Subject: Palletizing robot for small packers

Hello,

We build packaging machines and sell them by catalogue to small food and household-goods packers. They still stack cartons by hand at the end of the line, and have neither a robot engineer nor room for a fence. We want a collaborative palletizing robot arm, complete with gripper and floor base. We expect to sell 500 a year.

It must carry 30 kg at the tool flange, gripper included, with the centre of mass up to 150 mm from the flange's centre and the tool pointing any way, since customers will also load machines with it. Reach is 1702 mm from the base's axis to the wrist's centre. Cartons weigh up to 23 kg. The usual one is 400 × 300 × 300 mm, the smallest 300 × 220 mm on top, and they don't always lie in the same place. We need six a minute, stacked to 1.2 m above the floor on a 1200 × 800 mm pallet, and a repeatability of ±0.1 mm. A stop must never drop a carton.

The base stands in a gap 900 mm wide and 1.7 m long, its middle 450 mm from the pallet's long edge. The floor may be drilled. The halls are dusty and get wiped down, so the arm needs IP65. People walk up unannounced: ISO 10218-1 applies, with stops to PL d, category 3.

The tool flange is ISO 9409-1-50-4-M6. Customers' own tools need a 28 mm hose for air and leads from the base to the wrist. Our control box gives 48 V DC: 60 A (85 A for 2 s) for motion, and a separate 3 A that stays on in a stop. It also has 24 V for safety devices and a powered Ethernet port.

Works cost without the control box should stay below €30,000, and tooling below €250,000. We machine, weld and assemble by hand, and buy castings. The arm may weigh 90 kg at most, for our bench hoist. Our service people must be able to swap a single joint on site without fitting work.

---

**Where the load pulls**

A four-axis palletizer with a parallel linkage would keep cartons level cheaply, but it can't point a tool sideways into a machine. So I need six axes. The worst static case is the arm straight out with the tool in line. The flange lies 153 mm beyond the wrist's centre and the load another 150, so 30 kg hangs 2.00 m from the shoulder axis J2. I estimate the upper arm at 5 kg, the two elbow joints at 18, the forearm at 3.5, and wrist and end module at 7.7. J2 then holds (30 × 2.00 + 7.7 × 1.72 + 3.5 × 1.3 + 18 × 0.94 + 5 × 0.47) × 9.81 = about 950 N m. The elbow J3 holds (30 × 1.06 + 7.7 × 0.78 + 3.5 × 0.36) × 9.81 = about 385 N m.

The links are 940 and 760 mm, and the forearm runs 85 mm beside J1: √(1700² + 85²) = 1702 mm.

For the wrist I weigh two orders. Three parallel pitch axes put the fourth joint at the forearm's end. Even a small 4 kg unit there adds 4 × 0.76 × 9.81 = 30 N m to J3, which uses up all that its motor gives. I take roll, pitch, roll instead: J4 sits at the elbow and turns the forearm. The tool then stands 180 mm to the side of the forearm, which brings it back to within 2 mm of the upper arm's plane.

A lift column under the arm would raise the stack, but it costs another axis. Is it needed? J2 is 390 mm above the floor, and the cups' lips are 291 mm below the wrist's centre. The far carton's centre is 1142 mm from J1, and the gripper sits 57 mm off the tool axis, so the wrist must reach 1199 mm out. At full stretch the cups still get to 1.33 m, so the base stays fixed. With the cups at 1.2 m the elbow is only about 1.2 m up, so the far row of the top layer has to go down first.

**Six joints from four sizes**

Cables decide the drive. A harness outside the arm snags on cartons, so I want a hollow shaft: a strain wave reducer, a frameless motor, a brake, encoders and a drive board in line round a cable tube. At a gear efficiency of 0.75, the rated torques against the worst static loads are:

- J1 and J2: 9.1 × 160 × 0.75 = 1092 N m, against 950 at J2. J1 lifts nothing, but its bearing takes the same overhang, and is good for 1800 N m.
- J3: 4.6 × 120 × 0.75 = 414 N m against 385, or 390 with the wrist's sideways offset rolled into the vertical plane; the tightest of all.
- J4: the same motor at 80:1 gives 276 N m against about 120.
- J5: 135 N m against about 91.
- J6: 52 N m against 30 × 0.15 × 9.81 = 44.

A shoulder-size unit at J3 would cure its thin margin. But it weighs about 12 kg more, which brings the arm to about 93 kg, over the hoist's limit. It also adds 12 × 0.94 × 9.81 = 111 N m to J2, which then has only 3 % in hand.

The cost aim settles the rest. J1 and J2 share one size, J3 and J4 another, and behind the motor there are only two sets of brake, encoder and plate parts for all six joints; only the clutch springs differ within a set, and J4's board has a fuse. Six individual joints would need two more housing patterns and two more cap dies. The reducers are built to order round catalogue gear sets; motors, bearings, force sensor, camera, scanners, pump, cups and tool changer are bought.

A friction brake able to hold J2 needs a strong coil. I use a spring-lifted pin that catches a ratchet on the motor shaft, and a solenoid that holds it clear with 2 W (12 V on average across 72 Ω). The ratchet sits in a slipping clutch, so a catch at speed doesn't break the gear: J2 slips at 14.7 × 160 = 2350 N m, below the reducer's momentary 3185. Some output bearings then take more than their rated tilting moment for an instant, which is to be tested. J1's gets 2350 N m against its 1800, J3's and J4's get up to 1330 from J1's clutch when the upper arm stands upright, each against 500, J6's gets 3.3 × 100 = 330 from J5's clutch against its 91, or up to 8.3 × 80 = 660 from J4's with the tool bent aside, and a broken one drops the arm or its load. Even J5's larger bearing, which can get those 660 too, is rated only 156, so softer clutch springs that still hold the load must lower the slip torques, and the reducers must be ordered with output bearings whose static tilting limit lies above what remains, which may cost weight. The price is that the arm sinks before a tooth meets the pin. Four teeth give at most 90/160 = 0.56° at J2, or 17 mm at 1.7 m. That can press a carton onto a hand, so before a stop cuts the motors, the drives turn each joint against its load, never with it, to where a tooth all but rests on its pin, and stop short if they meet a hand above. A slip shifts the teeth on the shaft, so the drives then find them anew. How hard the arm presses when the supply itself fails has to be measured.

**Castings that any joint fits**

Each housing is a barrel with a branch, hollow throughout. At 500 to 1000 a year I sand-cast them in A356 with cores, 5.5 to 7 mm thick, and machine the seats; dies for such cored shapes would eat the tooling budget. The caps are thin, 3.5 to 4 mm, and open on one side, so they are die-cast in A380. The arm tubes are sand-cast too, with both seats in one piece. If J2's whole moment acted on the upper arm's narrowest part, 130 mm outside and 6 mm thick, the stress would be 950 000 / 69 300 = 14 MPa, or 34 when J2's clutch slips, while A356-T6 yields at about 165. The seams and fatigue still need their own sums. Aluminium also keeps the arm light for the hoist.

To swap a joint without fitting, every link ends in the same kind of seam: a spigot in a socket, radial countersunk screws, and three unevenly spaced dowels that allow one position only. A bolted flange would need a rim outside the tube. The dowel holes are held to 0.04 mm, or 0.07 in the long tubes. A rubber band covers the screws, and an O-ring seals the seam.

The wires run as loose singles through the tubes, 32 mm bore as far as J4 and 15 mm beyond. They wind 220° one way and back, which stores length for a full turn either way. The motor supply is 10 mm² to J4, then 2.5 mm² behind a 25 A fuse. The customer's hose can't pass inside, so it lies in holders along both tubes.

**Wrist, gripper and base**

Cartons shift, so a camera rides on the wrist; one above the cell would need a mast and lose sight of the carton under the arm. Its pod hangs 10 mm below the top of the gripper's lid. A centred gripper would run into it, so I set the gripper 44 mm to the other side, which leaves 8 mm between pod and bumper. Sixteen cups hold 16 × 42 = 672 N, three times the weight of a 23 kg carton. Each has a valve that shuts if it misses. The pump runs from the 3 A supply, so a stop leaves the vacuum on.

The base is laser-cut steel plate, welded: a 12 mm deck on 8 mm walls, 135 mm high. It stands on levelling feet 240 mm either side of its middle. The load alone tips with 30 × (2.00 − 0.24) = 53 kg m, while base and lower joints hold about 200 × 0.24 = 48. So four ears take floor anchors. A safety scanner sits at each end of the deck.

Joints are built and tested on the bench, then stacked from the foot outward, each with its wires threaded before the seam closes. Caps go on after all the wiring, and the outer hose last, so a board is reached by taking off one cap.

**Check**

- Payload: met statically at the other joints with the weaker bearings, but not shown at J3. By estimated weights and an assumed efficiency it has only 6 % in hand, and heavier bearings at the wrist eat into that. Weights and efficiency must be measured before release, and its motor made stronger if it falls short. Acceleration and motor heating are to be tested.
- Reach: met, 1702 mm.
- Stack: the height is met, 1.33 m possible against 1.2, or 1.25 with the smallest carton in the far corner, far row first; the elbow's clearance over the near row is to be tested. At the nearest bottom carton the elbow folds 137° of its 170°.
- Six a minute: to be tested. Two half turns of J1 at 100°/s take 3.6 of the 10 s.
- Cartons: size and weight are met, with 262 × 184 mm over the bumpers and 23 kg plus a gripper of about 4 against 30. The grip is threefold only at rest. But the usual carton's centre hangs 138 + 150 = 288 mm below the flange, outside the 150 mm of the rating, so it must be carried upright, and its sway is to be tested. The camera's pod also stands out about 60 mm beyond the smallest carton, 82 mm above it, so no taller neighbour may stand on that side.
- Repeatability: to be tested. One step of the 20-bit output encoder is 0.01 mm at 1.7 m.
- Carton kept in a stop: missed as long as a catch at speed can break an output bearing, J6's above all, or the force sensor. J5's clutch can also push the usual carton sideways with up to 330 / 0.44 = 750 N, more than the cups' 672, so the softer springs must suit the grip too. The grip is to be tested, above all with porous board. The separate supply keeps the pump running.
- Gap: met, 844 × 1500 mm over the ears.
- IP65: to be tested, and meant for the arm only. Gripper and base are not sealed to it.
- ISO 10218-1 and PL d: missed until output bearings and clutch springs are settled, as a broken bearing drops the arm; PL d has to be calculated for every stop, and the rest is to be tested. One scanner sees 270°, and the packers have no robot engineer to cover the sector behind it. So a second one stands on the rear end of the deck, at extra cost; what a stacked pallet hides from both has to be worked out. Beside the base's middle neither sees the ground within 0.66 m of its axis, and with the pallet away someone can stand there. So after a scanner's stop the arm starts again only by a button that is pressed outside that ground and in sight of it. The model that follows still has the weaker bearings with the stiffer clutch springs. No arm can be released until these are settled, the stop at the pins is tried out and the ground hidden by the pallet is covered.
- Flange and hose: met, with four M6 on a 50 mm circle and a 28 mm hose. With the hose on, the controller limits the joints' full turns; how far is still to be found from its loops.
- Supply: 48 V, met, but J1 and J2 at full output would ask over 5.1 kW of a 2.9 kW supply, so the controller must share it out. The 3 A supply gives 144 W against 6 × 12 + 24 × 1.6 + 6 × 2 = 122; whether converter losses and the solenoids' pull-in fit into the rest isn't shown and must be settled. Both scanners run from the box's 24 V, the camera from its Ethernet port.
- Arm mass: open until the stronger bearings' weight is known; by estimate 80.6 kg with the weaker ones. The stronger ones may add 9.4 kg at most, and only 3 kg of that at the wrist, or J3 is overloaded.
- Joint swap: met between joints, where the dowel holes' zones, 0.04 + 0.04 mm, fit the dowels' 0.1 mm of play. At the long tubes 0.04 + 0.07 doesn't, so the spigots' holes must be reamed 0.13 mm over. The wires' contacts must be clicked out of their plugs, and the camera's cable, one unbroken length, drawn back to the joint first.
- Cost and tooling: not costed, which needs quotes before release. Shared joint sizes, sand castings and the welded base serve them.

Two more trade-offs remain. The force sensor measures 300 N, barely more than the payload's weight, so it serves hand guiding and light contact, and its stops carry the rest, but only to 250 N m. J4's clutch can send up to 660 toward it, so the softer springs must keep within the stops, or the sensor be stronger. And the made-to-order reducers tie us to one supplier.

design.py (build123d, millimetres) builds the pieces and their assembly, and ends with product, the parts list, where each made piece names the folder of its shop programs. Its other words: bodies: what moves as one, the first standing still; joins: how the copies of a body hold; joints: a tree, each at 0 in the pose drawn; couples: gears, screws, belts and cables; followers: pushed along until they touch; springs: their two ends; cables: drawn only; order: each copy with the way it comes from, and how far; show: about six seconds of the product at work; stands: false if it is held, hung or bolted down; mounted: what a wall, door or bench holds; yearly: how many are made in a year; spec: the ratings, loads, sizes and flows of such a product; drives: what moves each axis; tools: tool points with their payload; tolerances: datums, sizes and fits that matter, by piece. Part 1 of 4:

FILE: design.py
"""Six-axis collaborative palletizing arm, 30 kg, with wrist camera, vacuum gripper and floor base."""

import math
from collections import defaultdict
from types import SimpleNamespace as Sizes

from build123d import *


# ---------------------------------------------------------------- axes
SHOULDER_HEIGHT = 235  # underside of the foot to J2
UPPER_ARM = 940  # J2 to J3
FOREARM = 760  # J3 to J5
SWING = -56  # J1 as drawn: the shoulder's axis against the base's front edge
ELBOW_BEND = 90  # J3 as drawn
WRIST_BEND = 90  # J5 as drawn
PAYLOAD = 30

# ---------------------------------------------------------------- screws and fits
# Every screw in metal goes in with thread locker, which also seals the holes that lead inside.
PITCH = {3: 0.5, 4: 0.7, 5: 0.8, 6: 1, 8: 1.25, 10: 1.5, 12: 1.75, 16: 2}
CLEAR = {3: 3.4, 4: 4.5, 5: 5.5, 6: 6.6, 8: 9, 10: 11, 12: 13.5}
HEAD = {3: 5.5, 4: 7, 5: 8.5, 6: 10, 8: 13, 10: 16, 12: 18}
KEY = {3: 2.5, 4: 3, 5: 4, 6: 5, 8: 6, 10: 8, 12: 10}
SUNK_HEAD = 2.24  # ISO 10642, times the thread
PILOT_PLAY = 0.06  # off the shaft of a pilot
GEAR_PLAY = 0.025  # off the turned pilots that centre rotor shaft and output flange in the reducer: H7/h6
BEARING_PRESS = 0.02  # on the diameter of a ground seat
BOND = 0.06  # glue line, on the diameter
LEAD_IN = 0.5

# ---------------------------------------------------------------- seams
# Every link ends in a spigot or a socket. Radial countersunk screws join the two under a rubber band, beside a bright ring.
# Three unevenly spaced dowels in the socket's floor let them meet one way only. The screws, seated in their cones, take the reversing torque without play, and the dowels back them up.
SHOULDER_SEAM = Sizes(name="Shoulder", rim=194, ring=3, band=22, band_thick=2.5, spigot=174, depth=25, bore=138, screw=8, screw_length=16, screws=12, sunk=0.5, dowel=(6, 14), dowel_r=78)
ELBOW_SEAM = Sizes(name="Elbow", rim=144, ring=5, band=15, band_thick=2, spigot=130, depth=19, bore=100, screw=5, screw_length=12, screws=12, sunk=0.3, dowel=(5, 12), dowel_r=57.5)
WRIST_SEAM = Sizes(name="Wrist", rim=114, ring=5, band=13, band_thick=2, spigot=102, depth=17, bore=77, screw=4, screw_length=12, screws=8, sunk=0.3, dowel=(4, 10), dowel_r=44.5)
HAND_SEAM = Sizes(name="Hand", rim=86, ring=4, band=11, band_thick=2, spigot=75, depth=14, bore=62, screw=3, screw_length=8, screws=8, sunk=0.3, dowel=(2, 8), dowel_r=34)
SEAM_DOWEL_ANGLES = (0, 90, 180)
DOWEL_POSITION, TUBE_DOWEL_POSITION = 0.04, 0.07  # the zone of a dowel's hole; in the long arm tubes it is wider
DOWEL_PRESS = 0.02  # a through hole has no floor to keep its dowel, and is reamed this much under
DOWEL_SLIP = 0.1  # the holes of spigots and motor casings are reamed this much over, and slide onto the pressed dowels
DOWEL_SLOT = 1  # where a pilot or a first dowel centres a piece, the dowel that keeps it from turning stands in a slot, this much longer than wide
SPIGOT_SHORT = 0.5  # a spigot stops on its shoulder, not on its end
BAND_STRETCH = 1  # a band is made this much smaller than its groove, whose flanks keep it
TURNING_GAP, BAND_GAP = 0.6, 0.3  # from a housing's mouth to the output flange, and to the band that covers the gap
SEAM_SEAL = Sizes(cord=1.5, corner=2.1)  # an O-ring, squeezed 18 % in the chamfer of the socket's mouth
TURNING_SEAL = Sizes(section=3.5, wide=3.5, step=0.5, lip=0.2, gap=0.3)  # a lip seal on a step in the housing's mouth; it runs on the hard-anodised output flange

# ---------------------------------------------------------------- behind the motor: bearing, brake, encoders, board; two sizes
# Plugs are (along the wires, across, high). lanes: where each wire lies in the cable tube, as (toward the tube's plugs, across).
LARGE = Sizes(name="Large", tube=36, tube_bore=32, tube_bearing=(35, 44, 5), shaft_bore=38, bearing=(50, 65, 7), clutch=45, flats=43, groove=(42.5, 1.85), circlip=1.75, washer=60, spring_high=1.7,
              ratchet=(68, 76), teeth=4, pin_r=41, encoder=62, post_r=44, plate=(66, 102), board=112, board_flat=47, amps=85, plug_amps=90,
              power_plug=(14, 20, 10), control_plug=(12, 9, 7), motor_plug=(13, 32, 10), tube_plug_r=23, tube_plug_angle=82, branch_plug_x=41,
              leads=Sizes(d=4.6, hole=5.5, pitch=8, r=45, shift=-4.5, board_r=52.5), transistors=Sizes(y=-28.75, rows=7.5, pitch=11), heat_bridge=(30, 15),
              lanes={"plus": (2, -8.5), "minus": (2, -1), "control": (3, 6), "fieldbus": (-2, 9), "camera": (-7, -5)})
SMALL = Sizes(name="Small", tube=18, tube_bore=15, tube_bearing=(17, 23, 4), shaft_bore=19, bearing=(25, 37, 7), clutch=22, flats=20.6, groove=(21, 1.3), circlip=1.2, washer=31, spring_high=0.85,
              ratchet=(35, 42), teeth=3, pin_r=24, encoder=33, post_r=27, plate=(35, 64), board=76, board_flat=33, amps=25, plug_amps=30,
              power_plug=(10, 9, 8), control_plug=(9, 7, 6), motor_plug=(11, 22, 8), tube_plug_r=12, tube_plug_angle=75, branch_plug_x=29,
              leads=Sizes(d=2.4, hole=3.3, pitch=4.5, r=26.5, shift=-3, board_r=34), transistors=Sizes(y=-15.75, rows=4.5, pitch=7.5), heat_bridge=(20, 8),
              lanes={"plus": (1, -4), "minus": (1, -0.5), "control": (1.5, 3), "fieldbus": (-1.5, 4), "camera": (-3.5, -2)})
CASING_WALL = 10  # the motor casing's rear wall; the heights below count from its outer face
BEARING_SPRING = 1
CLUTCH_Z = 4
FRICTION_PLATE = 1.5
RATCHET_THICK = 2.5
CLUTCH_SPRING_Z = CLUTCH_Z + 2 * FRICTION_PLATE + RATCHET_THICK
# At a friction of 0.25 the clutches slip at 14.7, 8.3, 3.3 and 1.4 N m. At the joints that is 1330 (J1), 2350, 1000, 660, 330 and 140 N m:
# over twice what arm and carton weigh on them, and under the reducers' momentary torque. J1 bears no weight; its soft clutch keeps the carton on the cups.
SHOULDER_DISC = Sizes(name="Shoulder", thick=1.25, free=2.45, newtons=1110)
ELBOW_DISC = Sizes(name="Elbow", thick=1, free=2.3, newtons=625)
WRIST_DISC = Sizes(name="Wrist", thick=0.7, free=1.45, newtons=480)
HAND_DISC = Sizes(name="Hand", thick=0.5, free=1.3, newtons=205)
PIN = Sizes(stem=6, play=0.05, stem_length=12.5, collar=11, collar_z=1.5, collar_high=3, edge=0.1, root=0.5, stroke=3, bush=9, bush_length=7)
BUSH_SEAT = 9  # deep, in the rear wall; the pin's spring holds the bush on its floor, away from the windings
# 3.4 N, and 2.4 N once lifted: pin and plunger rise 3 mm in 4 ms, within one gap of the ratchet at full speed
PIN_SPRING = Sizes(wire=0.45, outer=8, coils=3, free=14, pocket_depth=BUSH_SEAT - PIN.bush_length)
# The solenoid pulls in on the full 48 V for 50 ms, and then holds at a quarter of the pulse width
SOLENOID = Sizes(d=13, length=26, thread=8, pitch=0.75, rod=3, core=6, core_length=10, ohms=72)
LOW_POST, HIGH_POST = 10, 20  # M3 standoffs under the brake plate and under the board
BRAKE_PLATE_THICK = 3
BOARD_THICK = 2
BOARD_Z = LOW_POST + BRAKE_PLATE_THICK + HIGH_POST
# Each encoder ring is bonded against a shoulder of its hub, which a set screw holds. The motor's hub carries the cable tube's rear bearing.
ENCODER = Sizes(wide=3, rim=2.5, shoulder=1, screw=3, screw_length=4, screw_angle=180)
MOTOR_HUB = Sizes(low=13.3, screw_z=15.8, shaft_end=18, ring_z=20.5, top=23.8, play=0.03, press=0.03)
OUTPUT_HUB = Sizes(ring_z=24.5, collar=0.8, screw_z=29.8, top=32.2, wall=4, nose=1.2, gap=0.3)
CONE_POINT = Sizes(tip=0.75, hole=2)  # the output hub's screw seats in a cross hole, so it holds the thin tube without play at a light torque
TUBE_PLAY = 0.02  # off the cable tube's turned ends
READER = Sizes(gap=0.5, deep=11, wide=18, high=16, screws=12, screw_r=7)
POST_ANGLES = (60, 180, 300)
PIN_ANGLE, READER_ANGLE = 120, 222
SIGNAL_PLUG, PORT_PLUG = (6, 5, 4), (5, 11, 4)
CAMERA_WAY = 5  # between the two plugs toward the branch
GASKET, GASKET_GAP, CAP_LIP = 1.5, 1.2, 1.5  # free, and squeezed in the cap's recess; the lip round it stands on the housing
GAP_PAD = Sizes(thick=3, lift=0.1)  # the transistors, 1 high, press 30 % into it
CABLE_BUSH = Sizes(wall=0.8, flange=1, long=7, play=0.15)


def joint_size(**sizes):
    """One size of joint, with the places along its axis: z = 0 where the branch leaves toward +x, the output at -z, the cap at +z."""
    j = Sizes(**sizes)
    j.mouth = -j.face + j.seam.ring + j.seam.band
    j.output = -j.face + j.seam.depth + j.web
    j.casing = j.output + j.gear.length
    j.seat = j.casing + j.casing_flange
    j.overhang = (j.motor.length - j.motor.stack) / 2
    j.stack = j.casing + 2 * j.hub.screw + 1 + j.overhang
    j.bearing = j.stack + j.motor.stack + j.overhang + 1.5
    j.rear = j.bearing + CASING_WALL
    j.tube_z = -j.face + j.seam.depth + 2
    j.tube_length = j.rear + BOARD_Z + 1 - j.tube_z
    j.seal_seat = j.gear.d + 2 * TURNING_SEAL.step
    j.track = j.seal_seat - 2 * TURNING_SEAL.section
    j.circlip = CLUTCH_SPRING_Z + j.kit.spring_high  # from the casing's rear face
    return j


# barrel: (radius, z) between the mouth and the cap's top. split, slant: the plane that parts housing and cap.
# ledge: the cap's crown stands back by this much. cable_x, cable_z: where the wires run down beside the motor, and turn into the branch.
# gear: rated, peak, momentary and tilt are N m; cup is the flexspline's length. motor: amps at its rated torque.
SHOULDER = joint_size(
    name="Shoulder", seam=SHOULDER_SEAM, branch_seam=SHOULDER_SEAM, kit=LARGE, face=140, branch=127, branch_root=190, blend=18,
    barrel=[(103.5, -10), (102, 80)], top=155, top_d=191, top_tilt=0, top_round=8, ledge=1.4, split=100, slant=16, wall=7, cap_wall=4,
    cap_screw=5, cap_screw_length=16, cap_screws=6, cap_r=91, notch=25, web=13, ring_bore=145, ring_thick=18, casing_d=125, casing_flange=8, casing_dowel=(4, 14), casing_dowel_r=82, cable_x=72, cable_z=34,
    gear=Sizes(name="Shoulder", size=50, ratio=160, rated=1096, peak=1534, momentary=3185, tilt=1800, grams=9000, d=184, length=80, recess=14, race=52, cup=63, rollers=6, teeth=127, pcd=164, screw=8, screw_length=90, screws=12, first=15,
               output_d=146, output_pcd=112, output_screw=10, output_length=25, output_screws=12, dowel=8),
    motor=Sizes(d=115, stack=54, length=67, gap_d=87, bore=72, rim=2.8, slots=24, torque=9.1, peak=21.5, rpm=2700, amps=60, grams=(1530, 300, 740)),
    hub=Sizes(d=98, pcd=86, screw=5, screw_length=12))
ELBOW = joint_size(
    name="Elbow", seam=ELBOW_SEAM, branch_seam=ELBOW_SEAM, kit=LARGE, face=96, branch=86, branch_root=140, blend=5,
    barrel=[(75, -10), (74, 45)], top=102, top_d=138, top_tilt=0, top_round=5, ledge=1, split=59, slant=16, wall=7, cap_wall=3.5,
    cap_screw=4, cap_screw_length=14, cap_screws=4, cap_r=64, notch=13, web=7, ring_bore=109, ring_thick=13, casing_d=107, casing_flange=5, casing_dowel=(4, 10), casing_dowel_r=60.5, cable_x=59, cable_z=29,
    gear=Sizes(name="Elbow", size=40, ratio=120, rated=586, peak=802, momentary=1530, tilt=500, grams=3900, d=137, length=61, recess=7, race=40, cup=49, rollers=3, teeth=102, pcd=124, screw=6, screw_length=70, screws=12, first=0,
               output_d=111, output_pcd=82, output_screw=8, output_length=16, output_screws=8, dowel=6),
    motor=Sizes(d=100, stack=30, length=41, gap_d=74, bore=62, rim=2.5, slots=24, torque=4.6, peak=9, rpm=2600, amps=29, grams=(730, 160, 290)),
    hub=Sizes(d=84, pcd=74, screw=4, screw_length=10))
WRIST = joint_size(
    name="Wrist", seam=WRIST_SEAM, branch_seam=WRIST_SEAM, kit=SMALL, face=96, branch=72, branch_root=110, blend=9,
    barrel=[(60.5, -25), (59.8, 25)], top=85, top_d=110, top_tilt=0, top_round=6, ledge=0, split=38, slant=24, wall=5.5, cap_wall=3.5,
    cap_screw=3, cap_screw_length=12, cap_screws=4, cap_r=51, notch=14, web=6, ring_bore=79, ring_thick=12, casing_d=77, casing_flange=5, casing_dowel=(4, 10), casing_dowel_r=45.5, cable_x=43, cable_z=10,
    gear=Sizes(name="Wrist", size=25, ratio=100, rated=140, peak=204, momentary=369, tilt=156, grams=1500, d=107, length=46, recess=6, race=29, cup=34, rollers=4, teeth=64, pcd=97, screw=5, screw_length=55, screws=8, first=22.5,
               output_d=85, output_pcd=60, output_screw=6, output_length=14, output_screws=8, dowel=5),
    motor=Sizes(d=70, stack=27, length=37, gap_d=51, bore=40, rim=2, slots=18, torque=1.8, peak=5, rpm=3500, amps=15, grams=(335, 65, 155)),
    hub=Sizes(d=58, pcd=50, screw=3, screw_length=8))
HAND = joint_size(
    name="Hand", seam=HAND_SEAM, branch_seam=WRIST_SEAM, kit=SMALL, face=99, branch=84, branch_root=99, blend=9,
    barrel=[(44, -74), (48.5, -58), (52.5, -40), (54, -5), (53, 35)], top=70, top_d=99, top_tilt=8, top_round=4, ledge=0, split=41, slant=25, wall=5.5, cap_wall=3.5,
    cap_screw=3, cap_screw_length=12, cap_screws=4, cap_r=45, notch=12, web=6, ring_bore=66, ring_thick=9, casing_d=64, casing_flange=4, casing_dowel=(2, 8), casing_dowel_r=36, cable_x=39.5, cable_z=-14,
    gear=Sizes(name="Hand", size=20, ratio=100, rated=64, peak=107, momentary=191, tilt=91, grams=750, d=79, length=40, recess=10, race=26, cup=28, rollers=2.5, teeth=51, pcd=72, screw=3, screw_length=40, screws=12, first=0,
               output_d=64, output_pcd=49, output_screw=5, output_length=14, output_screws=6, dowel=4),
    motor=Sizes(d=60, stack=14, length=23, gap_d=43, bore=33, rim=1.8, slots=18, torque=0.7, peak=2, rpm=3800, amps=7, grams=(130, 45, 70)),
    hub=Sizes(d=49, pcd=42, screw=3, screw_length=8))
ROLL_GEAR = Sizes(**{**vars(ELBOW.gear), "name": "Roll", "ratio": 80, "rated": 369, "peak": 675, "momentary": 1270})  # J4 turns half as fast again as J3, on the same motor
GEAR_EFFICIENCY = 0.75
AIR_GAP = 0.6
OUTPUT_PILOT = 4
INPUT_BEARING_Z = OUTPUT_PILOT + 0.5
RING_SLEEVE = 8  # of the reducer's pilot, ahead of the casing's flange
BOSS_DEPTH = 22  # of the cap screws' bosses in the housing
BADGE_DEPTH = 0.6

# ---------------------------------------------------------------- arm tubes and foot; rows are (diameter, distance from the link's first axis)
UPPER_ARM_ROWS = [(152, 168), (141, 210), (135, 265), (131, 340), (130, 450), (130, 620), (134, 740), (141, 800)]
UPPER_ARM_WALL = 6
UPPER_ARM_LAND = 4  # beyond each band
FOREARM_ROWS = [(143, 130), (140, 180), (128, 272), (115, 365), (107, 455), (104, 545), (108, 620)]
FOREARM_WALL = 5
FOOT = Sizes(d=196, flange=234, flange_high=22, wall=13, bolt=10, bolt_length=40, bolt_r=107, bolts=4, dowel=8, dowel_r=106, dowel_depth=11)
FOOT_SEAL = Sizes(bore=180, cord=2.5, wide=3, deep=2)
INLET = Sizes(angle=90, z=45, thread=25, pitch=1.5, face=95.5, d=34, length=70, inside=12)  # behind the foot
SCANNER_SOCKET = Sizes(z=77, thread=16, pitch=1.5, d=20, high=12, reach=30)  # above it

# ---------------------------------------------------------------- end module and camera; z from the crossing of J5 and J6
MODULE = Sizes(low=-138, web=-118, web_thick=7, recess=76, passage=18, flat=39.5, port_z=-107, post_r=25, post=6, board=60, board_thick=1.6, plug_r=25, lamp_plug_r=22.5)
BUTTON_ANGLES = (0, 30, 120, 150)
SOCKET_ANGLES = (90, 235)
PORT = Sizes(thread=8, pitch=1, length=10, head=11, proud=2, seat=12, face=42.5)  # each seals on a spot face
STATUS_RING = Sizes(high=8, bore=67, spigot=3, lamps=1.5, lamp_bore=69)
LAMP_WAY = Sizes(angle=330, r=32, d=6, depth=13, notch=(27, 5))
SENSOR = Sizes(d=66, high=18, pcd=38, screw=5, thread=8.5, dowel=5, lead=(3, 2), way=8)
SENSOR_SEAL = Sizes(bore=64, cord=2, wide=2.7, z=3)  # a soft O-ring, squeezed 25 % in the status ring
FLANGE = Sizes(d=63, thick=10, pcd=50, screw=6, pilot=31.5, pilot_depth=6, dowel=6)  # ISO 9409-1-50-4-M6
FLANGE_Z = MODULE.web - MODULE.web_thick - SENSOR.high - FLANGE.thick
POD = Sizes(y=-92, wide=74, deep=76, corner=30, seam=-132, top=-96, crown=15, low=-209, draft=1.6, wall=2.5, window=28, glass=(33, 1), screw=3.5, boss=7, boss_x=20)
POD_SEAL = Sizes(thick=1, gap=0.8, strip=1.2, strip_wide=12)  # a gasket between hood and sleeve, a foam strip round the bracket's neck
NECK = Sizes(wide=32, high=28, long=25, shelf=5, shelf_end=-112, ears=(56, 14), screw_x=10, screw_z=-116, passage=8, passage_z=-110, cable_z=-108)
CAMERA = Sizes(body=30, body_high=34, lens=26, light=58, light_high=9, top_screws=22, front_screws=46)

# ---------------------------------------------------------------- gripper
SPACER = Sizes(high=24, d=80, land=7, pcd=64, bore=20, grip=12)
CHANGER = Sizes(d=82, high=22, grip=11, plug=(16, 22, 14), lead_plug=(9, 16), dowel=(5, 10), dowel_angles=(22.5, 157.5))
GRIPPER = Sizes(x=-37, y=44, long=262, wide=176, corner=14, lid=8, high=48, taper=6, wall=5, floor=10, screws=(148, 154), boss=13)
GRIPPER_Z = FLANGE_Z - SPACER.high - CHANGER.high
CHANNELS = Sizes(wide=10, deep=3, seat=(242, 156), sunk=1, corner=6.5, notch=11, cover=3, play=0.3, screws=(74, 88))  # 4.7 of land or more round every channel
BUMPER = Sizes(high=14, thick=4)
CUPS = Sizes(columns=4, rows=4, pitch_x=74, pitch_y=44)
CUP = Sizes(d=40, high=31, neck=7, wall=2.4, post=8, fold=36.8, thread=9.73, pitch=0.907, thread_length=7.5, hexagon=14, hexagon_high=5, bore=4)  # G1/8
PUMP = Sizes(x=-46, long=86, wide=56, high=26, foot=2, screws=(100, 44), port=6, port_x=-20)
SILENCER = Sizes(thread=8, at=(-90, 50), head=12)

# ---------------------------------------------------------------- hose; places along the links as for their rows
HOSE = 28
STRAP = Sizes(wide=16, thick=2.5, lift=2, stretch=0.2)  # it passes through its clip, lift above the tube
UPPER_STRAPS = ((416, 0), (773, -48))  # place, and the tilt of its holder
HOLDER = Sizes(angle=100, reach=106, ring=42, wide=16, foot=26)  # behind the upper arm
SADDLES = (Sizes(strap=284, start=255, end=345, screws=(261, 339)), Sizes(strap=478, start=440, end=492, screws=(448, 470)))
SADDLE = Sizes(wide=30, top=82, screw=5, thread=13.5)
RAIL = Sizes(start=250, end=540, wide=25, thick=4)
GUIDE = Sizes(at=(300, 508), long=56, d=42, centre=35, screws=30)
HOSE_FITTING = Sizes(at=(20, 330), thread=32, pitch=1.5, d=40, high=30)
# Points on the hose's free lengths, from the elbow's height: up from the deck, between the holders, round the elbow, down to the wrist
HOSE_LOOPS = ([(-185, 190, -1040), (-40, 172, -950), (130, 160, -850), (232, 116, -660)], [(271, 140, -340)],
              [(150, 135, -118), (60, 92, -108), (0, 16, -108), (-30, -70, -76), (-36, -115, 0), (-8, -150, 80), (62, -212, 119)], [(85, -580, 104), (85, -622, 74)])

# ---------------------------------------------------------------- cables
BEND_RADIUS = 3.1  # times the diameter
HEAVY_WIRE, LIGHT_WIRE, THIN_LEAD = 5.8, 3, 1  # 10 and 2.5 mm2
WIRES = {"plus": (HEAVY_WIRE, "red rubber"), "minus": (HEAVY_WIRE, "black rubber"), "control": (2.5, "yellow rubber"), "fieldbus": (2, "green rubber"), "camera": (3, "blue rubber")}
LAY = 220  # in each cable tube the wires wind this far round and back again, which stores the length for 440 degrees either way
FOOT_LOOP = [(55, 0), (55, -45), (10, -65), (-45, -45), (-58, 20), (0, 45)]  # slack in the foot, from J1's axis to the connector
PORT_LOOP = Sizes(up=29.4, down=23.2, z=-100)  # slack of the leads in the end module: two radii and a height
CONTROLLER_CABLE = Sizes(d=22, straight=40, on_deck=((-75, 400), (-110, 750)))  # drawn as far as the deck's rear edge
COUPLING = Sizes(at=(200, -275), d=24, long=110)
CABLE_CLIP = Sizes(at=(200, -95), base=28, thick=3, high=21, wide=14, long=12)

# ---------------------------------------------------------------- floor base
BASE = Sizes(long=1500, wide=590, top=135, low=11, deck=12, plate=8, cover=2)
EAR = Sizes(x=422, deep=100, corner=25, hole=22, hole_at=(398, 724), web=115, window=(56, 32), window_at=(43, 62), shelf_z=54, shelf=(84, 56))
NOTCH = Sizes(x=192, high=40)
COVER_SCREWS = [(-275, 112), (275, 112), (-177, 23), (177, 23)]
COVER_RELIEF = 3.5  # their threads begin this deep in the end wall, so that the screws have a length to stretch
EAR_SCREWS = [(722, 61), (672, 30)]  # along the side wall, and above the floor
LEVELLER = Sizes(x=240, y=712, thread=16, pad=52, pad_high=12, stud=75, seat_z=56, seat=(90, 60), seat_thick=16)
RIB_Y = 130
PLATE = Sizes(wide=290, long=450, thick=20, corner=6, bolts=(246, 400), bolt=12, bolt_length=25, sunk=7)
SCANNER = Sizes(at=(4, -645), wide=116, deep=150, high=42, chamfer=18, head=(76, 96), window=36, lid=20, head_y=-12, block=(30, 26), screws=80, display=(36, 26), display_x=9)


# ================================================================ shared features
UP = (Align.CENTER, Align.CENTER, Align.MIN)
DOWN = (Align.CENTER, Align.CENTER, Align.MAX)
FLIP = Rot(180, 0, 0)


def polar(r, angle, z=0):
    return Rot(0, 0, angle) * Pos(r, 0, z)


def circle_of(pcd, count, z=0, first=0):
    return [polar(pcd / 2, first + k * 360 / count, z) for k in range(count)]


def radial(r, angle, z):
    """A place on a cylinder, its z pointing outward."""
    return polar(r, angle, z) * Rot(0, 90, 0)


def chamfered(corners):
    """The points of an outline whose corners are (r, z) or (r, z, chamfer)."""
    points = []
    for k, corner in enumerate(corners):
        here = Vector(*corner[:2])
        if len(corner) == 2:
            points.append(here)
        else:
            points += [here + (Vector(*corners[n % len(corners)][:2]) - here).normalized() * corner[2] for n in (k - 1, k + 1)]
    return points


def half_section(*corners):
    with BuildSketch(Plane.XZ) as sketch:
        Polygon(*chamfered(corners), align=None)
    return sketch.sketch


def curved_section(curve):
    """The half section between the axis and a smooth curve of (r, z)."""
    with BuildSketch(Plane.XZ) as sketch:
        with BuildLine():
            Spline(*curve)
            Polyline(curve[-1], (0, curve[-1][1]), (0, curve[0][1]), curve[0])
        make_face()
    return sketch.sketch


def radius_at(curve, z):
    return Edge.make_spline([Vector(*p) for p in curve]).find_intersection_points(Axis((0, z, 0), (1, 0, 0)))[0].X


def ring(bore, d, high, z=0):
    with BuildPart() as part:
        revolve(half_section((bore / 2, z), (d / 2, z), (d / 2, z + high), (bore / 2, z + high)), Axis.Z)
    return part.part


def holes(places, d, depth, tap=0, ream=False, sink=0, blind=False):
    """Equal holes that run down from their places. tap: the thread's pitch; sink: the countersink's diameter."""
    return Sizes(places=list(places), d=d, depth=depth, tap=tap, ream=ream, sink=sink, blind=blind)


def tapped(places, d, depth, blind=False):
    return holes(places, d, depth, tap=PITCH[d], blind=blind)


def dowel_seats(places, d, depth):
    """Through holes that dowels are pressed into."""
    return holes(places, d - DOWEL_PRESS, depth, ream=True)


def drill(*groups):
    """Cuts holes into the part that is being built. A blind thread is drilled three pitches deeper."""
    for h in groups:
        with Locations(*h.places):
            with Locations((0, 0, h.d / 2)):
                Cylinder(h.d / 2, h.depth + h.d / 2, align=DOWN, mode=Mode.SUBTRACT)
            if h.blind and h.tap:
                Cylinder((h.d - h.tap) / 2, h.depth + 3 * h.tap, align=DOWN, mode=Mode.SUBTRACT)
            if h.sink:
                with Locations((0, 0, 0.1)):
                    Cone(h.d / 2, h.sink / 2 + 0.1, (h.sink - h.d) / 2 + 0.1, align=DOWN, mode=Mode.SUBTRACT)


def dowel_slot(first, second, d):
    """The mouth of a slot at the second place, pointing at the first."""
    with BuildSketch(Plane(second.position, x_dir=first.position - second.position, z_dir=Plane(second).z_dir)) as slot:
        SlotCenterToCenter(DOWEL_SLOT, d)
    return slot.sketch


def hole_and_slot(places, d, depth):
    """Cuts the seats of two dowels into the part that is being built."""
    drill(holes(places[:1], d, depth))
    extrude(dowel_slot(*places, d), -depth, mode=Mode.SUBTRACT)


# ---------------------------------------------------------------- seams: z = 0 on the shoulder; the spigot rises into the socket
def band_r(seam):
    return seam.rim / 2 - seam.band_thick


def seam_places(seam, r, at):
    return [at * radial(r, (k + 0.5) * 360 / seam.screws, seam.ring + (seam.band - TURNING_GAP) / 2) for k in range(seam.screws)]


def socket_holes(seam, at=Pos()):
    return holes(seam_places(seam, band_r(seam), at), CLEAR[seam.screw], band_r(seam) - seam.spigot / 2 + 1, sink=SUNK_HEAD * seam.screw + 2 * seam.sunk)


def spigot_holes(seam, at=Pos()):
    return tapped(seam_places(seam, seam.spigot / 2, at), seam.screw, (seam.spigot - seam.bore) / 2 + 1)


def seam_dowels(seam, z, at=Pos()):
    return [at * polar(seam.dowel_r, angle, z) for angle in SEAM_DOWEL_ANGLES]


def socket_dowel_holes(seam, at=Pos()):
    return holes([place * FLIP for place in seam_dowels(seam, seam.depth, at)], seam.dowel[0], seam.dowel[1] / 2, ream=True, blind=True)


def spigot_dowel_holes(seam, at=Pos()):
    return holes(seam_dowels(seam, seam.depth - SPIGOT_SHORT, at), seam.dowel[0] + DOWEL_SLIP, seam.dowel[1] / 2, ream=True, blind=True)


def spigot(seam):
    r, end = (seam.spigot - PILOT_PLAY) / 2, seam.depth - SPIGOT_SHORT
    with BuildPart() as part:
        revolve(half_section((0, 0), (r, 0), (r, end, 1), (0, end)), Axis.Z)
    return part.part


def band_groove(seam):
    return ring(2 * band_r(seam), seam.rim + 4, seam.band, seam.ring)


def socket(seam):
    """What a tube's end loses to its socket and to the band's groove."""
    r = seam.spigot / 2
    with BuildPart() as part:
        revolve(half_section((0, -1), (r + 1 + SEAM_SEAL.corner, -1), (r, SEAM_SEAL.corner), (r, seam.depth), (0, seam.depth)), Axis.Z)
        add(band_groove(seam))
    return part.part


def band_section(seam):
    """Bore, outer diameter and width of a band."""
    return 2 * band_r(seam) - BAND_STRETCH, seam.rim, seam.band - BAND_GAP


def make_band(seam):
    return ring(*band_section(seam))


def make_o_ring(bore, cord):
    with BuildPart() as o_ring:
        Torus((bore + cord) / 2, cord / 2)
    return o_ring.part


# ================================================================ housings and caps
def barrel_curve(j, inset=0):
    """The barrel's line, run on past the cap's top."""
    points = [(j.seam.rim / 2, j.mouth), *j.barrel, (j.top_d / 2, j.top), (j.top_d / 2 - 2, j.top + 14)]
    return [(r - inset, z) for r, z in points]


def barrel(j, inset=0):
    with BuildPart() as part:
        revolve(curved_section(barrel_curve(j, inset)), Axis.Z)
    return part.part.rotate(Axis.Z, 180)


def leaning(z, angle):
    """A plane through the axis at z that rises toward the branch."""
    return Plane(Pos(0, 0, z) * Rot(0, -angle, 0))


def split_z(j, x):
    return j.split + x * math.tan(math.radians(j.slant))


def branch_end(j):
    return Pos(j.branch, 0, 0) * Rot(0, 90, 0)


def cap_screws(j):
    """For each screw of the cap: its angle, the height of the parting there, the height of its seat, the height of the notch over it."""
    found = []
    for k in range(j.cap_screws):
        angle = (k + 0.5) * 360 / j.cap_screws
        x = j.cap_r * math.cos(math.radians(angle))
        low, top = split_z(j, x), j.top + x * math.tan(math.radians(j.top_tilt))
        found.append((angle, low, low + j.cap_screw + 2, max(top - j.notch, low + j.cap_screw + 4)))
    return found


def notch_wide(j):
    return HEAD[j.cap_screw] + 3


def finger(r, angle, z, wide):
    """An outline with a round end at r that runs outward through the wall."""
    with BuildSketch(Plane(polar(r + wide, angle, z))) as sketch:
        SlotCenterToCenter(2 * wide, wide)
    return sketch.sketch


def housing_skin(j):
    """Barrel and branch, blended, as one solid."""
    with BuildPart() as skin:
        add(barrel(j))
        with Locations(Rot(0, 90, 0)):
            Cone(j.branch_root / 2, j.branch_seam.rim / 2, j.branch, align=UP)
        crotch = [e for e in skin.edges(Select.NEW) if e.geom_type == GeomType.BSPLINE]
        fillet(crotch, j.blend)
    return skin.part


def housing_room(j, stock=0):
    """The hollow in a housing, round the reducer's seat and the cap's bosses; stock stays on the seat."""
    seam, wide = j.branch_seam, j.branch_root / 2 - j.wall
    with BuildPart() as room:
        add(barrel(j, j.wall))
        with BuildPart(mode=Mode.PRIVATE) as passage:
            revolve(half_section((0, -j.branch), (wide, -j.branch), (wide, seam.bore / 2 - wide - 8), (seam.bore / 2, -8), (seam.bore / 2, seam.depth + 4), (0, seam.depth + 4)), Axis.Z)
        add(passage.part.moved(branch_end(j)))
        outer, front, back = radius_at(barrel_curve(j), j.casing) - 2, j.casing - RING_SLEEVE, j.seat + j.ring_thick
        bore, inner = j.gear.d / 2 - stock, j.ring_bore / 2 - stock
        revolve(half_section((bore, front), (outer, front), (outer, back), (inner, back), (inner, j.seat - stock), (bore, j.seat - stock)), Axis.Z, mode=Mode.SUBTRACT)
        for angle, low, _, _ in cap_screws(j):
            extrude(finger(j.cap_r, angle, low - BOSS_DEPTH, notch_wide(j) + 3), BOSS_DEPTH + 12, mode=Mode.SUBTRACT)
    return room.part


def casing_dowel(j, z):
    """Between two of the reducer's screws; it clocks the motor casing, and with it the board."""
    return polar(j.casing_dowel_r, j.gear.first + 180 / j.gear.screws, z)


def housing_holes(j):
    return [tapped([place * FLIP for place in circle_of(j.gear.pcd, j.gear.screws, j.seat, j.gear.first)], j.gear.screw, j.ring_thick),
            dowel_seats([casing_dowel(j, j.seat) * FLIP], j.casing_dowel[0], j.ring_thick),
            spigot_holes(j.branch_seam, branch_end(j)), spigot_dowel_holes(j.branch_seam, branch_end(j)),
            tapped([polar(j.cap_r, angle, low) for angle, low, _, _ in cap_screws(j)], j.cap_screw, j.cap_screw_length - j.cap_screw, blind=True)]


def make_housing(j):
    with BuildPart() as housing:
        add(housing_skin(j))
        add(spigot(j.branch_seam).moved(branch_end(j)))
        add(housing_room(j), mode=Mode.SUBTRACT)
        split(bisect_by=leaning(j.split, j.slant), keep=Keep.BOTTOM)
        r, seal = j.gear.d / 2, j.seal_seat / 2
        revolve(half_section((0, j.mouth - 1), (seal + 1 + LEAD_IN, j.mouth - 1), (seal, j.mouth + LEAD_IN), (seal, j.output), (r, j.output), (r, j.seat), (0, j.seat)), Axis.Z, mode=Mode.SUBTRACT)
        drill(*housing_holes(j))
    return housing.part


def cap_body(j, inset=0, narrower=0):
    with BuildPart() as body:
        add(barrel(j, inset + narrower))
        top = leaning(j.top - inset, j.top_tilt)
        split(bisect_by=top, keep=Keep.BOTTOM)
        fillet(body.faces().filter_by(GeomType.PLANE).sort_by(Axis.Z)[-1].edges(), max(j.top_round - inset, 2))
    return body.part


def cap_skin(j):
    """The cap's outside, with the ledge below its crown, the notches for its screws and the sunk round field on top."""
    with BuildPart() as skin:
        add(cap_body(j))
        if j.ledge:
            split(bisect_by=Plane.XY.offset(j.top - j.notch + 2), keep=Keep.BOTTOM)
            add(cap_body(j, narrower=j.ledge))
        for angle, _, seat, notch in cap_screws(j):
            loft([finger(j.cap_r, angle, notch, notch_wide(j)), finger(j.cap_r, angle, notch + 25, notch_wide(j) + 1.2)], mode=Mode.SUBTRACT)
            with Locations(polar(j.cap_r, angle, seat)):
                Cone(HEAD[j.cap_screw] / 2 + 0.35, HEAD[j.cap_screw] / 2 + 0.35 + (notch + 1 - seat) / 55, notch + 1 - seat, align=UP, mode=Mode.SUBTRACT)
        with Locations(leaning(j.top - BADGE_DEPTH, j.top_tilt).location):
            Cone(j.cap_r - 9, j.cap_r - 7, 2, align=UP, mode=Mode.SUBTRACT)
    return skin.part


def cap_room(j):
    with BuildPart() as room:
        add(cap_body(j, j.cap_wall))
        for angle, low, _, _ in cap_screws(j):
            loft([finger(j.cap_r, angle, low - 12, notch_wide(j) + 2.5), finger(j.cap_r, angle, low + 88, notch_wide(j) + 7.5)], mode=Mode.SUBTRACT)
    return room.part


def cap_holes(j):
    return [holes([polar(j.cap_r, angle, seat)], CLEAR[j.cap_screw], seat - low + 2) for angle, low, seat, _ in cap_screws(j)]


def rim_outline(j, inset):
    """The housing's slanted rim, in its own plane."""
    stretch, reach = 1 / math.cos(math.radians(j.slant)), j.top_d / 2 * math.tan(math.radians(j.slant))
    near, side, far = (radius_at(barrel_curve(j), j.split + k * reach) - inset for k in (1, 0, -1))
    with BuildSketch() as outline:
        with Locations(((near - far) / 2 * stretch, 0)):
            Ellipse((near + far) / 2 * stretch, side)
    return outline.sketch


def make_cap(j):
    rim = leaning(j.split, j.slant)
    with BuildPart() as cap:
        add(cap_skin(j))
        add(cap_room(j), mode=Mode.SUBTRACT)
        split(bisect_by=rim, keep=Keep.TOP)
        extrude(rim.offset(-1) * rim_outline(j, CAP_LIP), GASKET_GAP + 1, mode=Mode.SUBTRACT)  # recess for the gasket
        drill(*cap_holes(j))
    return cap.part


def make_gasket(j):
    """It lies inside the cap's lip, with an eye at each screw."""
    spots = [Vector(j.cap_r * math.cos(math.radians(a)) / math.cos(math.radians(j.slant)), j.cap_r * math.sin(math.radians(a))) for a, _, _, _ in cap_screws(j)]
    eyes, wide = [polar(spot.length, math.degrees(math.atan2(spot.Y, spot.X))) for spot in spots], j.cap_screw + 8.5
    outside, inside = rim_outline(j, CAP_LIP + 0.2), rim_outline(j, j.wall)
    with BuildPart() as gasket:
        with BuildSketch():
            add(rim_outline(j, 0))
            add(inside, mode=Mode.SUBTRACT)
            with Locations(*[eye * Pos(wide, 0) for eye in eyes]):
                SlotCenterToCenter(2 * wide, wide)
            add(outside, mode=Mode.INTERSECT)
            with Locations(*eyes):
                Circle(j.cap_screw / 2 + 1, mode=Mode.SUBTRACT)
        extrude(amount=GASKET)
    return gasket.part


def heat_bridge_z(j):
    return j.rear + BOARD_Z + BOARD_THICK + GAP_PAD.lift + GAP_PAD.thick


def make_heat_bridge(j):
    """It leads the transistors' heat from the gap pad into the cap"""
    with BuildPart() as bridge:
        with Locations((0, 0, heat_bridge_z(j))):
            Box(*j.kit.heat_bridge, j.top - heat_bridge_z(j) + 5, align=UP)
        split(bisect_by=leaning(j.top - j.cap_wall, j.top_tilt), keep=Keep.BOTTOM)
    return bridge.part


def make_gap_pad(kit):
    with BuildPart() as pad:
        Box(*kit.heat_bridge, GAP_PAD.thick, align=DOWN)
    return pad.part


# ================================================================ inside a joint
def output_screws(j, z):
    return circle_of(j.gear.output_pcd, j.gear.output_screws, z)


def output_dowel(j, z):
    return polar(j.gear.output_pcd / 2, 180 / j.gear.output_screws, z)


def flange_seam_dowel_holes(j):
    if j is HAND:
        return socket_dowel_holes(j.seam)  # its short dowels leave room for a floor
    return dowel_seats(seam_dowels(j.seam, j.seam.depth + j.web), j.seam.dowel[0], j.web)


def output_flange_holes(j):
    z = j.seam.depth + j.web
    return [holes(output_screws(j, z), CLEAR[j.gear.output_screw], j.web), dowel_seats([output_dowel(j, z)], j.gear.dowel, j.web),
            flange_seam_dowel_holes(j), socket_holes(j.seam)]


def make_turning_seal(j):
    """z = 0 on the step in the housing; the lip points outward."""
    r, outer, front = j.track / 2, j.seal_seat / 2, -TURNING_SEAL.wide
    with BuildPart() as seal:
        revolve(half_section((r + 0.4, 0), (outer, 0), (outer, front), (outer - 1, front), (outer - 1, -1), (r + 1.3, -1), (r + 0.8, front), (r - TURNING_SEAL.lip, front + 0.6)), Axis.Z)
    return seal.part


def make_output_flange(j):
    """z = 0 on the face that meets the next link."""
    s, kit = j.seam, j.kit
    step, back, inner, pilot = s.ring + s.band - TURNING_GAP, s.depth + j.web, j.gear.d / 2, (kit.bearing[1] - GEAR_PLAY) / 2
    track, tube = back - TURNING_SEAL.wide - TURNING_SEAL.gap, (kit.tube_bearing[0] - TUBE_PLAY + BOND) / 2
    with BuildPart() as flange:
        revolve(half_section((s.spigot / 2, 0, SEAM_SEAL.corner), (s.rim / 2, 0, 0.3), (s.rim / 2, s.ring), (band_r(s), s.ring), (band_r(s), step), (inner, step), (inner, track),
                             (j.track / 2, track), (j.track / 2, back, LEAD_IN), (pilot, back), (pilot, back + OUTPUT_PILOT, LEAD_IN), (tube, back + OUTPUT_PILOT, LEAD_IN), (tube, s.depth + 2),
                             (kit.tube_bore / 2, s.depth + 2), (kit.tube_bore / 2, s.depth, 0.3), (s.spigot / 2, s.depth)), Axis.Z)
        drill(*output_flange_holes(j))
    return flange.part


def tube_shoulders(j):
    """From the tube's front end: where its seat in the flange ends, and where that of the rear bearing begins."""
    return j.web + OUTPUT_PILOT - 1, j.rear + MOTOR_HUB.top - j.kit.tube_bearing[2] - 0.5 - j.tube_z


def cable_tube_holes(j):
    seat = (j.kit.tube_bearing[0] - TUBE_PLAY) / 2
    return [holes([radial(seat, ENCODER.screw_angle, j.rear + OUTPUT_HUB.screw_z - j.tube_z)], CONE_POINT.hole, seat - j.kit.tube_bore / 2 + 0.5)]


def make_cable_tube(j):
    kit, (front, rear) = j.kit, tube_shoulders(j)
    r, seat, bore = kit.tube / 2, (kit.tube_bearing[0] - TUBE_PLAY) / 2, kit.tube_bore / 2
    with BuildPart() as tube:
        revolve(half_section((bore, 0), (seat, 0, 0.3), (seat, front), (r, front), (r, rear), (seat, rear), (seat, j.tube_length, 0.3), (bore, j.tube_length)), Axis.Z)
        drill(*cable_tube_holes(j))
    return tube.part


def bush_flange(kit):
    """It passes through the tube's bearing."""
    return kit.tube_bearing[0] - 0.4


def make_cable_bush(kit):
    """It keeps the cables off the edges at both ends of the tube."""
    b, outer = CABLE_BUSH, (kit.tube_bore - CABLE_BUSH.play) / 2
    with BuildPart() as bush:
        revolve(half_section((outer - b.wall, 0), (bush_flange(kit) / 2, 0), (bush_flange(kit) / 2, b.flange), (outer, b.flange), (outer, b.long), (outer - b.wall, b.long)), Axis.Z)
        fillet(bush.edges().filter_by(GeomType.CIRCLE).group_by(Axis.Z)[0].sort_by(SortBy.RADIUS)[0], b.wall)
    return bush.part


# The reducer is one greased and sealed unit of six parts, built to order round a catalogue gear set; z = 0 on its output face.
# The flexspline's cup reaches forward into the output bearing, which has two rows of crossed rollers.
# Its teeth, rollers and seals are left out, and its input bearing is one ring
def reducer_holes(j):
    return holes(circle_of(j.gear.pcd, j.gear.screws, j.gear.length, j.gear.first), CLEAR[j.gear.screw], j.gear.length)


def raceways(j):
    """The corners (r, z) of the rollers' two square tracks in the inner ring."""
    g = j.gear
    r, half = g.output_d / 2, round(g.rollers / math.sqrt(2), 1)
    return [corner for z in (g.recess + half + 1.5, g.race - half - 2) for corner in ((r, z - half), (r - half, z), (r, z + half))]


def cup_floor(j):
    return j.gear.length - 0.5 - j.gear.cup


def output_threads(j):
    return holes([p * FLIP for p in output_screws(j, 0)], j.gear.output_screw, j.gear.output_length - j.web + 2)


def make_bearing_outer_ring(j):
    g = j.gear
    r = g.output_d / 2 + 0.1
    with BuildPart() as outer:
        revolve(half_section((r, g.recess), ((g.d - PILOT_PLAY) / 2, g.recess, LEAD_IN), ((g.d - PILOT_PLAY) / 2, g.race), (r, g.race)), Axis.Z)
        drill(reducer_holes(j))
    return outer.part


def make_bearing_inner_ring(j):
    g, floor = j.gear, cup_floor(j)
    r, bore, room = g.output_d / 2, j.kit.bearing[1] / 2, g.teeth / 2 + 0.3
    with BuildPart() as inner:
        revolve(half_section((bore, 0, LEAD_IN), (r, 0, LEAD_IN), *raceways(j), (r, g.race - 0.5), (room, g.race - 0.5), (room, floor), (bore, floor)), Axis.Z)
        drill(output_threads(j))
        extrude(dowel_slot(Pos(), output_dowel(j, 0), g.dowel), g.dowel + 1, mode=Mode.SUBTRACT)
    return inner.part


def tooth_width(j):
    return round(j.gear.length * 0.3)


def make_circular_spline(j):
    g, r = j.gear, (j.gear.d - PILOT_PLAY) / 2
    teeth, wide = g.teeth / 2 + 0.1, g.length - tooth_width(j)
    with BuildPart() as spline:
        revolve(half_section((teeth + 3, g.race), (r, g.race), (r, g.length, LEAD_IN), (teeth, g.length), (teeth, wide), (teeth + 3, wide)), Axis.Z)
        drill(reducer_holes(j))
    return spline.part


def make_flexspline(j):
    g, r, boss = j.gear, j.gear.teeth / 2, j.kit.bearing[0] / 2 + 3
    low, wide, end = cup_floor(j), g.length - tooth_width(j), g.length - 0.5
    with BuildPart() as cup:
        revolve(half_section((boss, low), (r - 0.6, low), (r - 0.6, wide), (r, wide), (r, end), (r - 1.4, end), (r - 1.4, low + 1), (boss + 6, low + 1), (boss + 5, low + 3), (boss, low + 3)), Axis.Z)
    return cup.part


def hub_screws(j, z):
    return circle_of(j.hub.pcd, 4, z)


def make_wave_generator(j):
    """The cam with its flexible bearing, on a hollow shaft that runs in the input bearing."""
    g, kit = j.gear, j.kit
    end, wide, bore = g.length - 0.5, g.length - tooth_width(j), kit.shaft_bore / 2
    journal, shoulder = kit.bearing[0] / 2, INPUT_BEARING_Z + kit.bearing[2] + 0.05
    with BuildPart() as cam:
        revolve(half_section((bore, INPUT_BEARING_Z), (journal, INPUT_BEARING_Z), (journal, shoulder), (journal + 1.5, shoulder), (journal + 1.5, wide), (g.teeth / 2 - 1.5, wide), (g.teeth / 2 - 1.5, end),
                             (bore + 3, end, LEAD_IN), (bore + 3, end - 4), (bore, end - 4)), Axis.Z)
        drill(holes(hub_screws(j, end), j.hub.screw, j.hub.screw_length - j.hub.screw + 2))
    return cam.part


def make_input_bearing(j):
    bore, d, wide = j.kit.bearing
    return ring(bore + 0.1, d, wide, INPUT_BEARING_Z)


def make_bearing_ring(size, outer):
    """The outer ring carries the row of balls, which runs in the inner ring's groove."""
    bore, d, wide = size
    gap = 0.05 if outer else -0.05
    track, z, ball = (bore + d) / 4 + gap, wide / 2, (d - bore) / 10
    back = d / 2 if outer else bore / 2
    with BuildPart() as race:
        revolve(half_section((back, 0), (track, 0), (track, z - ball), (track - ball, z), (track, z + ball), (track, wide), (back, wide)), Axis.Z)
    return race.part


# The frameless motor; z = 0 at the front of its lamination stack.
def make_stator(j):
    m = j.motor
    with BuildPart() as stack:
        add(ring(m.gap_d, m.d, m.stack))
        with PolarLocations(m.gap_d / 2, m.slots):
            Box(2.4, 1.2, m.stack, align=UP, mode=Mode.SUBTRACT)  # slot mouths
    return stack.part


def make_windings(j):
    m = j.motor
    outer, inner = m.d / 2 - m.rim - 0.5, m.gap_d / 2 + 1.3
    with BuildPart() as windings:
        for z, end in ((0, -j.overhang), (m.stack, m.stack + j.overhang)):
            revolve(half_section((inner, z), (outer, z), (outer, end, 1), (inner, end, 1)), Axis.Z)
    return windings.part


def make_rotor(j):
    return ring(j.motor.bore, j.motor.gap_d - 2 * AIR_GAP, j.motor.stack + 4, -2)


def rotor_shaft_holes(j):
    return [holes(hub_screws(j, j.casing - 0.5 + j.hub.screw), CLEAR[j.hub.screw], j.hub.screw)]


def circlip_groove_z(j):
    """The clutch spring presses the circlip against the groove's far flank."""
    return j.rear + j.circlip + j.kit.circlip - j.kit.groove[1]


def make_rotor_shaft(j):
    kit, m = j.kit, j.motor
    front, bore, pilot = j.casing - 0.5, kit.shaft_bore / 2, kit.shaft_bore / 2 + 3 - GEAR_PLAY / 2
    flange, magnets, seat, race, clutch = front + j.hub.screw, j.stack - 2, (m.bore - BOND) / 2, (kit.bearing[0] + BEARING_PRESS) / 2, (kit.clutch - MOTOR_HUB.play) / 2
    collar, groove, end = m.bore / 2 + 1.3, circlip_groove_z(j), j.rear + MOTOR_HUB.shaft_end
    with BuildPart() as shaft:
        revolve(half_section((bore, front - 3.5, 0.3), (pilot, front - 3.5, LEAD_IN), (pilot, front), (j.hub.d / 2, front, 0.3), (j.hub.d / 2, flange, 0.3), (collar, flange), (collar, magnets),
                             (seat, magnets), (seat, magnets + m.stack + 4, LEAD_IN), (race + 2, magnets + m.stack + 4), (race + 2, j.bearing), (race, j.bearing),
                             (race, j.rear + CLUTCH_Z, 0.3), (clutch, j.rear + CLUTCH_Z), (clutch, groove), (kit.groove[0] / 2, groove), (kit.groove[0] / 2, groove + kit.groove[1]),
                             (clutch, groove + kit.groove[1]), (clutch, end, 0.3), (bore, end, 0.3)), Axis.Z)
        with Locations(*[(0, side * (kit.flats / 2 + 2), j.rear + CLUTCH_Z) for side in (-1, 1)]):
            Box(kit.clutch, 4, end, align=UP, mode=Mode.SUBTRACT)  # flats for the friction plates and the encoder hub's set screw
        drill(*rotor_shaft_holes(j))
    return shaft.part


def lead_holes(kit, z):
    return [Pos(k * kit.leads.pitch, -kit.leads.r, z) for k in (-1, 0, 1)]


def motor_casing_holes(j):
    kit, pin = j.kit, [polar(j.kit.pin_r, PIN_ANGLE, j.rear)]
    return [holes(circle_of(j.gear.pcd, j.gear.screws, j.seat, j.gear.first), CLEAR[j.gear.screw], j.casing_flange),
            holes([casing_dowel(j, j.seat)], j.casing_dowel[0] + DOWEL_SLIP, j.casing_flange, ream=True),
            tapped([polar(kit.post_r, a, j.rear) for a in POST_ANGLES], 3, CASING_WALL),
            holes(lead_holes(kit, j.rear), kit.leads.hole, CASING_WALL),
            holes(pin, CLEAR[PIN.stem], CASING_WALL), holes(pin, PIN.bush, BUSH_SEAT, blind=True)]


def make_motor_casing(j):
    """It holds the stator and the rear bearing, and is clamped between the reducer and the housing's seat."""
    m, (_, race, wide) = j.motor, j.kit.bearing
    flange, stator, shoulder, lip = (j.gear.d - PILOT_PLAY) / 2, (m.d + BOND) / 2, j.stack + m.stack, j.bearing + wide + BEARING_SPRING
    room = m.d / 2 - 1
    with BuildPart() as casing:
        revolve(half_section((stator, j.casing, LEAD_IN), (flange, j.casing, 0.3), (flange, j.seat, LEAD_IN), (j.casing_d / 2, j.seat), (j.casing_d / 2, j.rear, LEAD_IN),
                             (race / 2 - 2.5, j.rear, 0.3), (race / 2 - 2.5, lip), (race / 2, lip), (race / 2, j.bearing, LEAD_IN), (room, j.bearing), (room, shoulder), (stator, shoulder)), Axis.Z)
        drill(*motor_casing_holes(j))
    return casing.part

# The brake: a ratchet is squeezed between two friction plates that are keyed to the rotor shaft. A spring lifts the catch pin's collar into its teeth;
# the solenoid, drawn switched on, holds the collar clear below them. Its plunger only pushes on the pin, which runs free in a hardened bush.
def make_ratchet(kit):
    root, tip = kit.ratchet
    with BuildPart() as ratchet:
        with BuildSketch() as star:
            with PolarLocations(root / 2, kit.teeth):
                Rectangle(tip - root + 2, 7)
            Circle(root / 2)
            Circle(tip / 2, mode=Mode.INTERSECT)
            fillet([v for v in star.vertices() if abs(math.hypot(v.X, v.Y) - root / 2) < 0.01 and abs(v.Y) > 0.01], 1)
            Circle(kit.clutch / 2 + 0.1, mode=Mode.SUBTRACT)
        extrude(amount=RATCHET_THICK)
    return ratchet.part


def make_friction_plate(kit):
    with BuildSketch() as bore:
        Circle(kit.clutch / 2 + 0.1)
        Rectangle(kit.washer, kit.flats + 0.2, mode=Mode.INTERSECT)
    with BuildPart() as plate:
        with BuildSketch():
            Circle(kit.washer / 2)
            add(bore.sketch, mode=Mode.SUBTRACT)
        extrude(amount=FRICTION_PLATE)
    return plate.part


def make_clutch_spring(kit, disc):
    """A disc spring at its working height."""
    inner, outer, high, thick = kit.clutch / 2 + 0.1, kit.washer / 2, kit.spring_high, disc.thick
    with BuildPart() as spring:
        revolve(half_section((inner, high), (inner + 1, high), (outer, thick), (outer, 0), (outer - 1, 0), (inner, high - thick)), Axis.Z)
    return spring.part


def make_circlip(kit):
    with BuildPart() as clip:
        add(ring(kit.groove[0], kit.clutch + 6, kit.circlip))
        with Locations((kit.clutch / 2, 0, 0)):
            Box(12, 3, kit.circlip, align=UP, mode=Mode.SUBTRACT)
    return clip.part


def make_bearing_spring(kit):
    """A wave washer, drawn as the flat ring that it fills"""
    return ring(kit.bearing[1] - 6, kit.bearing[1] - 0.4, BEARING_SPRING)


def make_catch_pin():
    """z = 0 on the motor casing's rear face. The collar's edge is only just broken, so that a tooth can't cam it back."""
    stem, low, high = (PIN.stem - PIN.play) / 2, PIN.collar_z, PIN.collar_z + PIN.collar_high
    with BuildPart() as pin:
        revolve(half_section((0, low - PIN.stem_length), (stem, low - PIN.stem_length, 0.3), (stem, low), (PIN.collar / 2, low), (PIN.collar / 2, high, PIN.edge), (0, high)), Axis.Z)
        fillet(pin.edges().filter_by(GeomType.CIRCLE).filter_by_position(Axis.Z, low, low).sort_by(SortBy.RADIUS)[0], PIN.root)
    return pin.part


def make_pin_bush():
    with BuildPart() as bush:
        revolve(half_section((PIN.stem / 2, 0), (PIN.bush / 2, 0, 0.3), (PIN.bush / 2, PIN.bush_length), (PIN.stem / 2, PIN.bush_length, 0.3)), Axis.Z)
    return bush.part


def make_pin_spring():
    return ring(PIN_SPRING.outer - 2 * PIN_SPRING.wire, PIN_SPRING.outer, PIN_SPRING.pocket_depth + PIN.collar_z)


def make_solenoid():
    """z = 0 on the brake plate; the threaded nose points down."""
    s, rod = SOLENOID, SOLENOID.rod / 2 + 0.15
    with BuildPart() as body:
        revolve(half_section((rod, -BRAKE_PLATE_THICK), (s.thread / 2, -BRAKE_PLATE_THICK), (s.thread / 2, 0), (s.d / 2, 0), (s.d / 2, s.length, 0.5), (0, s.length),
                             (0, 4 + s.core_length + PIN.stroke), (s.core / 2 + 0.05, 4 + s.core_length + PIN.stroke), (s.core / 2 + 0.05, 4), (rod, 4)), Axis.Z)
    return body.part


def make_plunger():
    s, tip = SOLENOID, PIN.collar_z + PIN.collar_high - LOW_POST - BRAKE_PLATE_THICK
    with BuildPart() as plunger:
        revolve(half_section((0, tip), (s.rod / 2, tip, 0.5), (s.rod / 2, 4), (s.core / 2, 4), (s.core / 2, 4 + s.core_length), (0, 4 + s.core_length)), Axis.Z)
    return plunger.part


def reader_screws(kit, z):
    return [polar(kit.encoder / 2 + READER.screw_r, READER_ANGLE, z) * Pos(0, side * READER.screws / 2) for side in (-1, 1)]


def brake_plate_holes(kit):
    return [tapped(reader_screws(kit, BRAKE_PLATE_THICK), 3, BRAKE_PLATE_THICK),
            holes([polar(kit.pin_r, PIN_ANGLE, BRAKE_PLATE_THICK)], SOLENOID.thread, BRAKE_PLATE_THICK, tap=SOLENOID.pitch)]


def make_brake_plate(kit):
    with BuildPart() as plate:
        with BuildSketch():
            Circle(kit.plate[1] / 2)
            Circle(kit.plate[0] / 2, mode=Mode.SUBTRACT)
            with Locations(*[polar(kit.post_r, a) for a in POST_ANGLES]):
                Circle(CLEAR[3] / 2, mode=Mode.SUBTRACT)
            with Locations((0, kit.leads.d / 2 + 1 - kit.leads.r)):
                RectangleRounded(2 * kit.leads.pitch + kit.leads.d + 6, kit.leads.r, 2, align=(Align.CENTER, Align.MAX), mode=Mode.SUBTRACT)  # way for the motor's leads
        extrude(amount=BRAKE_PLATE_THICK)
        drill(*brake_plate_holes(kit))
    return plate.part


def ring_seat(kit):
    return kit.encoder - 2 * ENCODER.rim


def make_encoder_ring(kit):
    return ring(ring_seat(kit) + BOND, kit.encoder, ENCODER.wide)


def motor_hub_holes(kit):
    d = ring_seat(kit) + 2 * ENCODER.shoulder
    return [tapped([radial(d / 2, ENCODER.screw_angle, MOTOR_HUB.screw_z)], ENCODER.screw, (d - kit.clutch) / 2 + 0.5)]


def make_motor_hub(kit):
    """z = 0 on the motor casing's rear face. It stops on the rotor shaft's end."""
    h, (_, race, wide), seat = MOTOR_HUB, kit.tube_bearing, ring_seat(kit) / 2
    bore, lip, outer, tight = kit.clutch / 2, kit.flats / 2 - 0.5, seat + ENCODER.shoulder, (race - h.press) / 2
    with BuildPart() as hub:
        revolve(half_section((bore, h.low, 0.3), (outer, h.low, 0.3), (outer, h.ring_z), (seat, h.ring_z), (seat, h.top, 0.3), (tight, h.top, 0.3),
                             (tight, h.top - wide), (lip, h.top - wide), (lip, h.shaft_end), (bore, h.shaft_end)), Axis.Z)
        drill(*motor_hub_holes(kit))
    return hub.part


def output_hub_holes(kit):
    return [tapped([radial(kit.tube_bearing[0] / 2 + OUTPUT_HUB.wall, ENCODER.screw_angle, OUTPUT_HUB.screw_z)], ENCODER.screw, OUTPUT_HUB.wall + 0.5)]


def make_output_hub(kit):
    """z = 0 on the motor casing's rear face. It is pushed on as far as the tube's bearing; the cone point then draws its nose clear, and the bearing floats."""
    h, bore, seat = OUTPUT_HUB, kit.tube_bearing[0] / 2, ring_seat(kit) / 2
    nose, shoulder, outer = MOTOR_HUB.top + h.gap, h.ring_z + ENCODER.wide, seat + ENCODER.shoulder
    with BuildPart() as hub:
        revolve(half_section((bore, nose, 0.3), (bore + h.nose, nose), (bore + h.nose, h.ring_z), (seat, h.ring_z, 0.3), (seat, shoulder), (outer, shoulder),
                             (outer, shoulder + h.collar), (bore + h.wall, shoulder + h.collar), (bore + h.wall, h.top, 0.3), (bore, h.top, 0.3)), Axis.Z)
        drill(*output_hub_holes(kit))
    return hub.part


def make_reader(kit):
    """One head reads both rings; its pins stand up into the drive board's socket."""
    near = kit.encoder / 2 + READER.gap
    with BuildPart() as reader:
        with Locations(polar(near + READER.deep / 2, READER_ANGLE)):
            Box(READER.deep, READER.wide, 3, align=UP)
        with Locations(polar(near + 1.75, READER_ANGLE)):
            Box(3.5, READER.wide, READER.high, align=UP)
        with Locations(polar(near + READER.deep / 2, READER_ANGLE)):
            Box(READER.deep, 5, READER.high, align=UP)
        drill(holes(reader_screws(kit, 3), CLEAR[3], 3))
    return reader.part
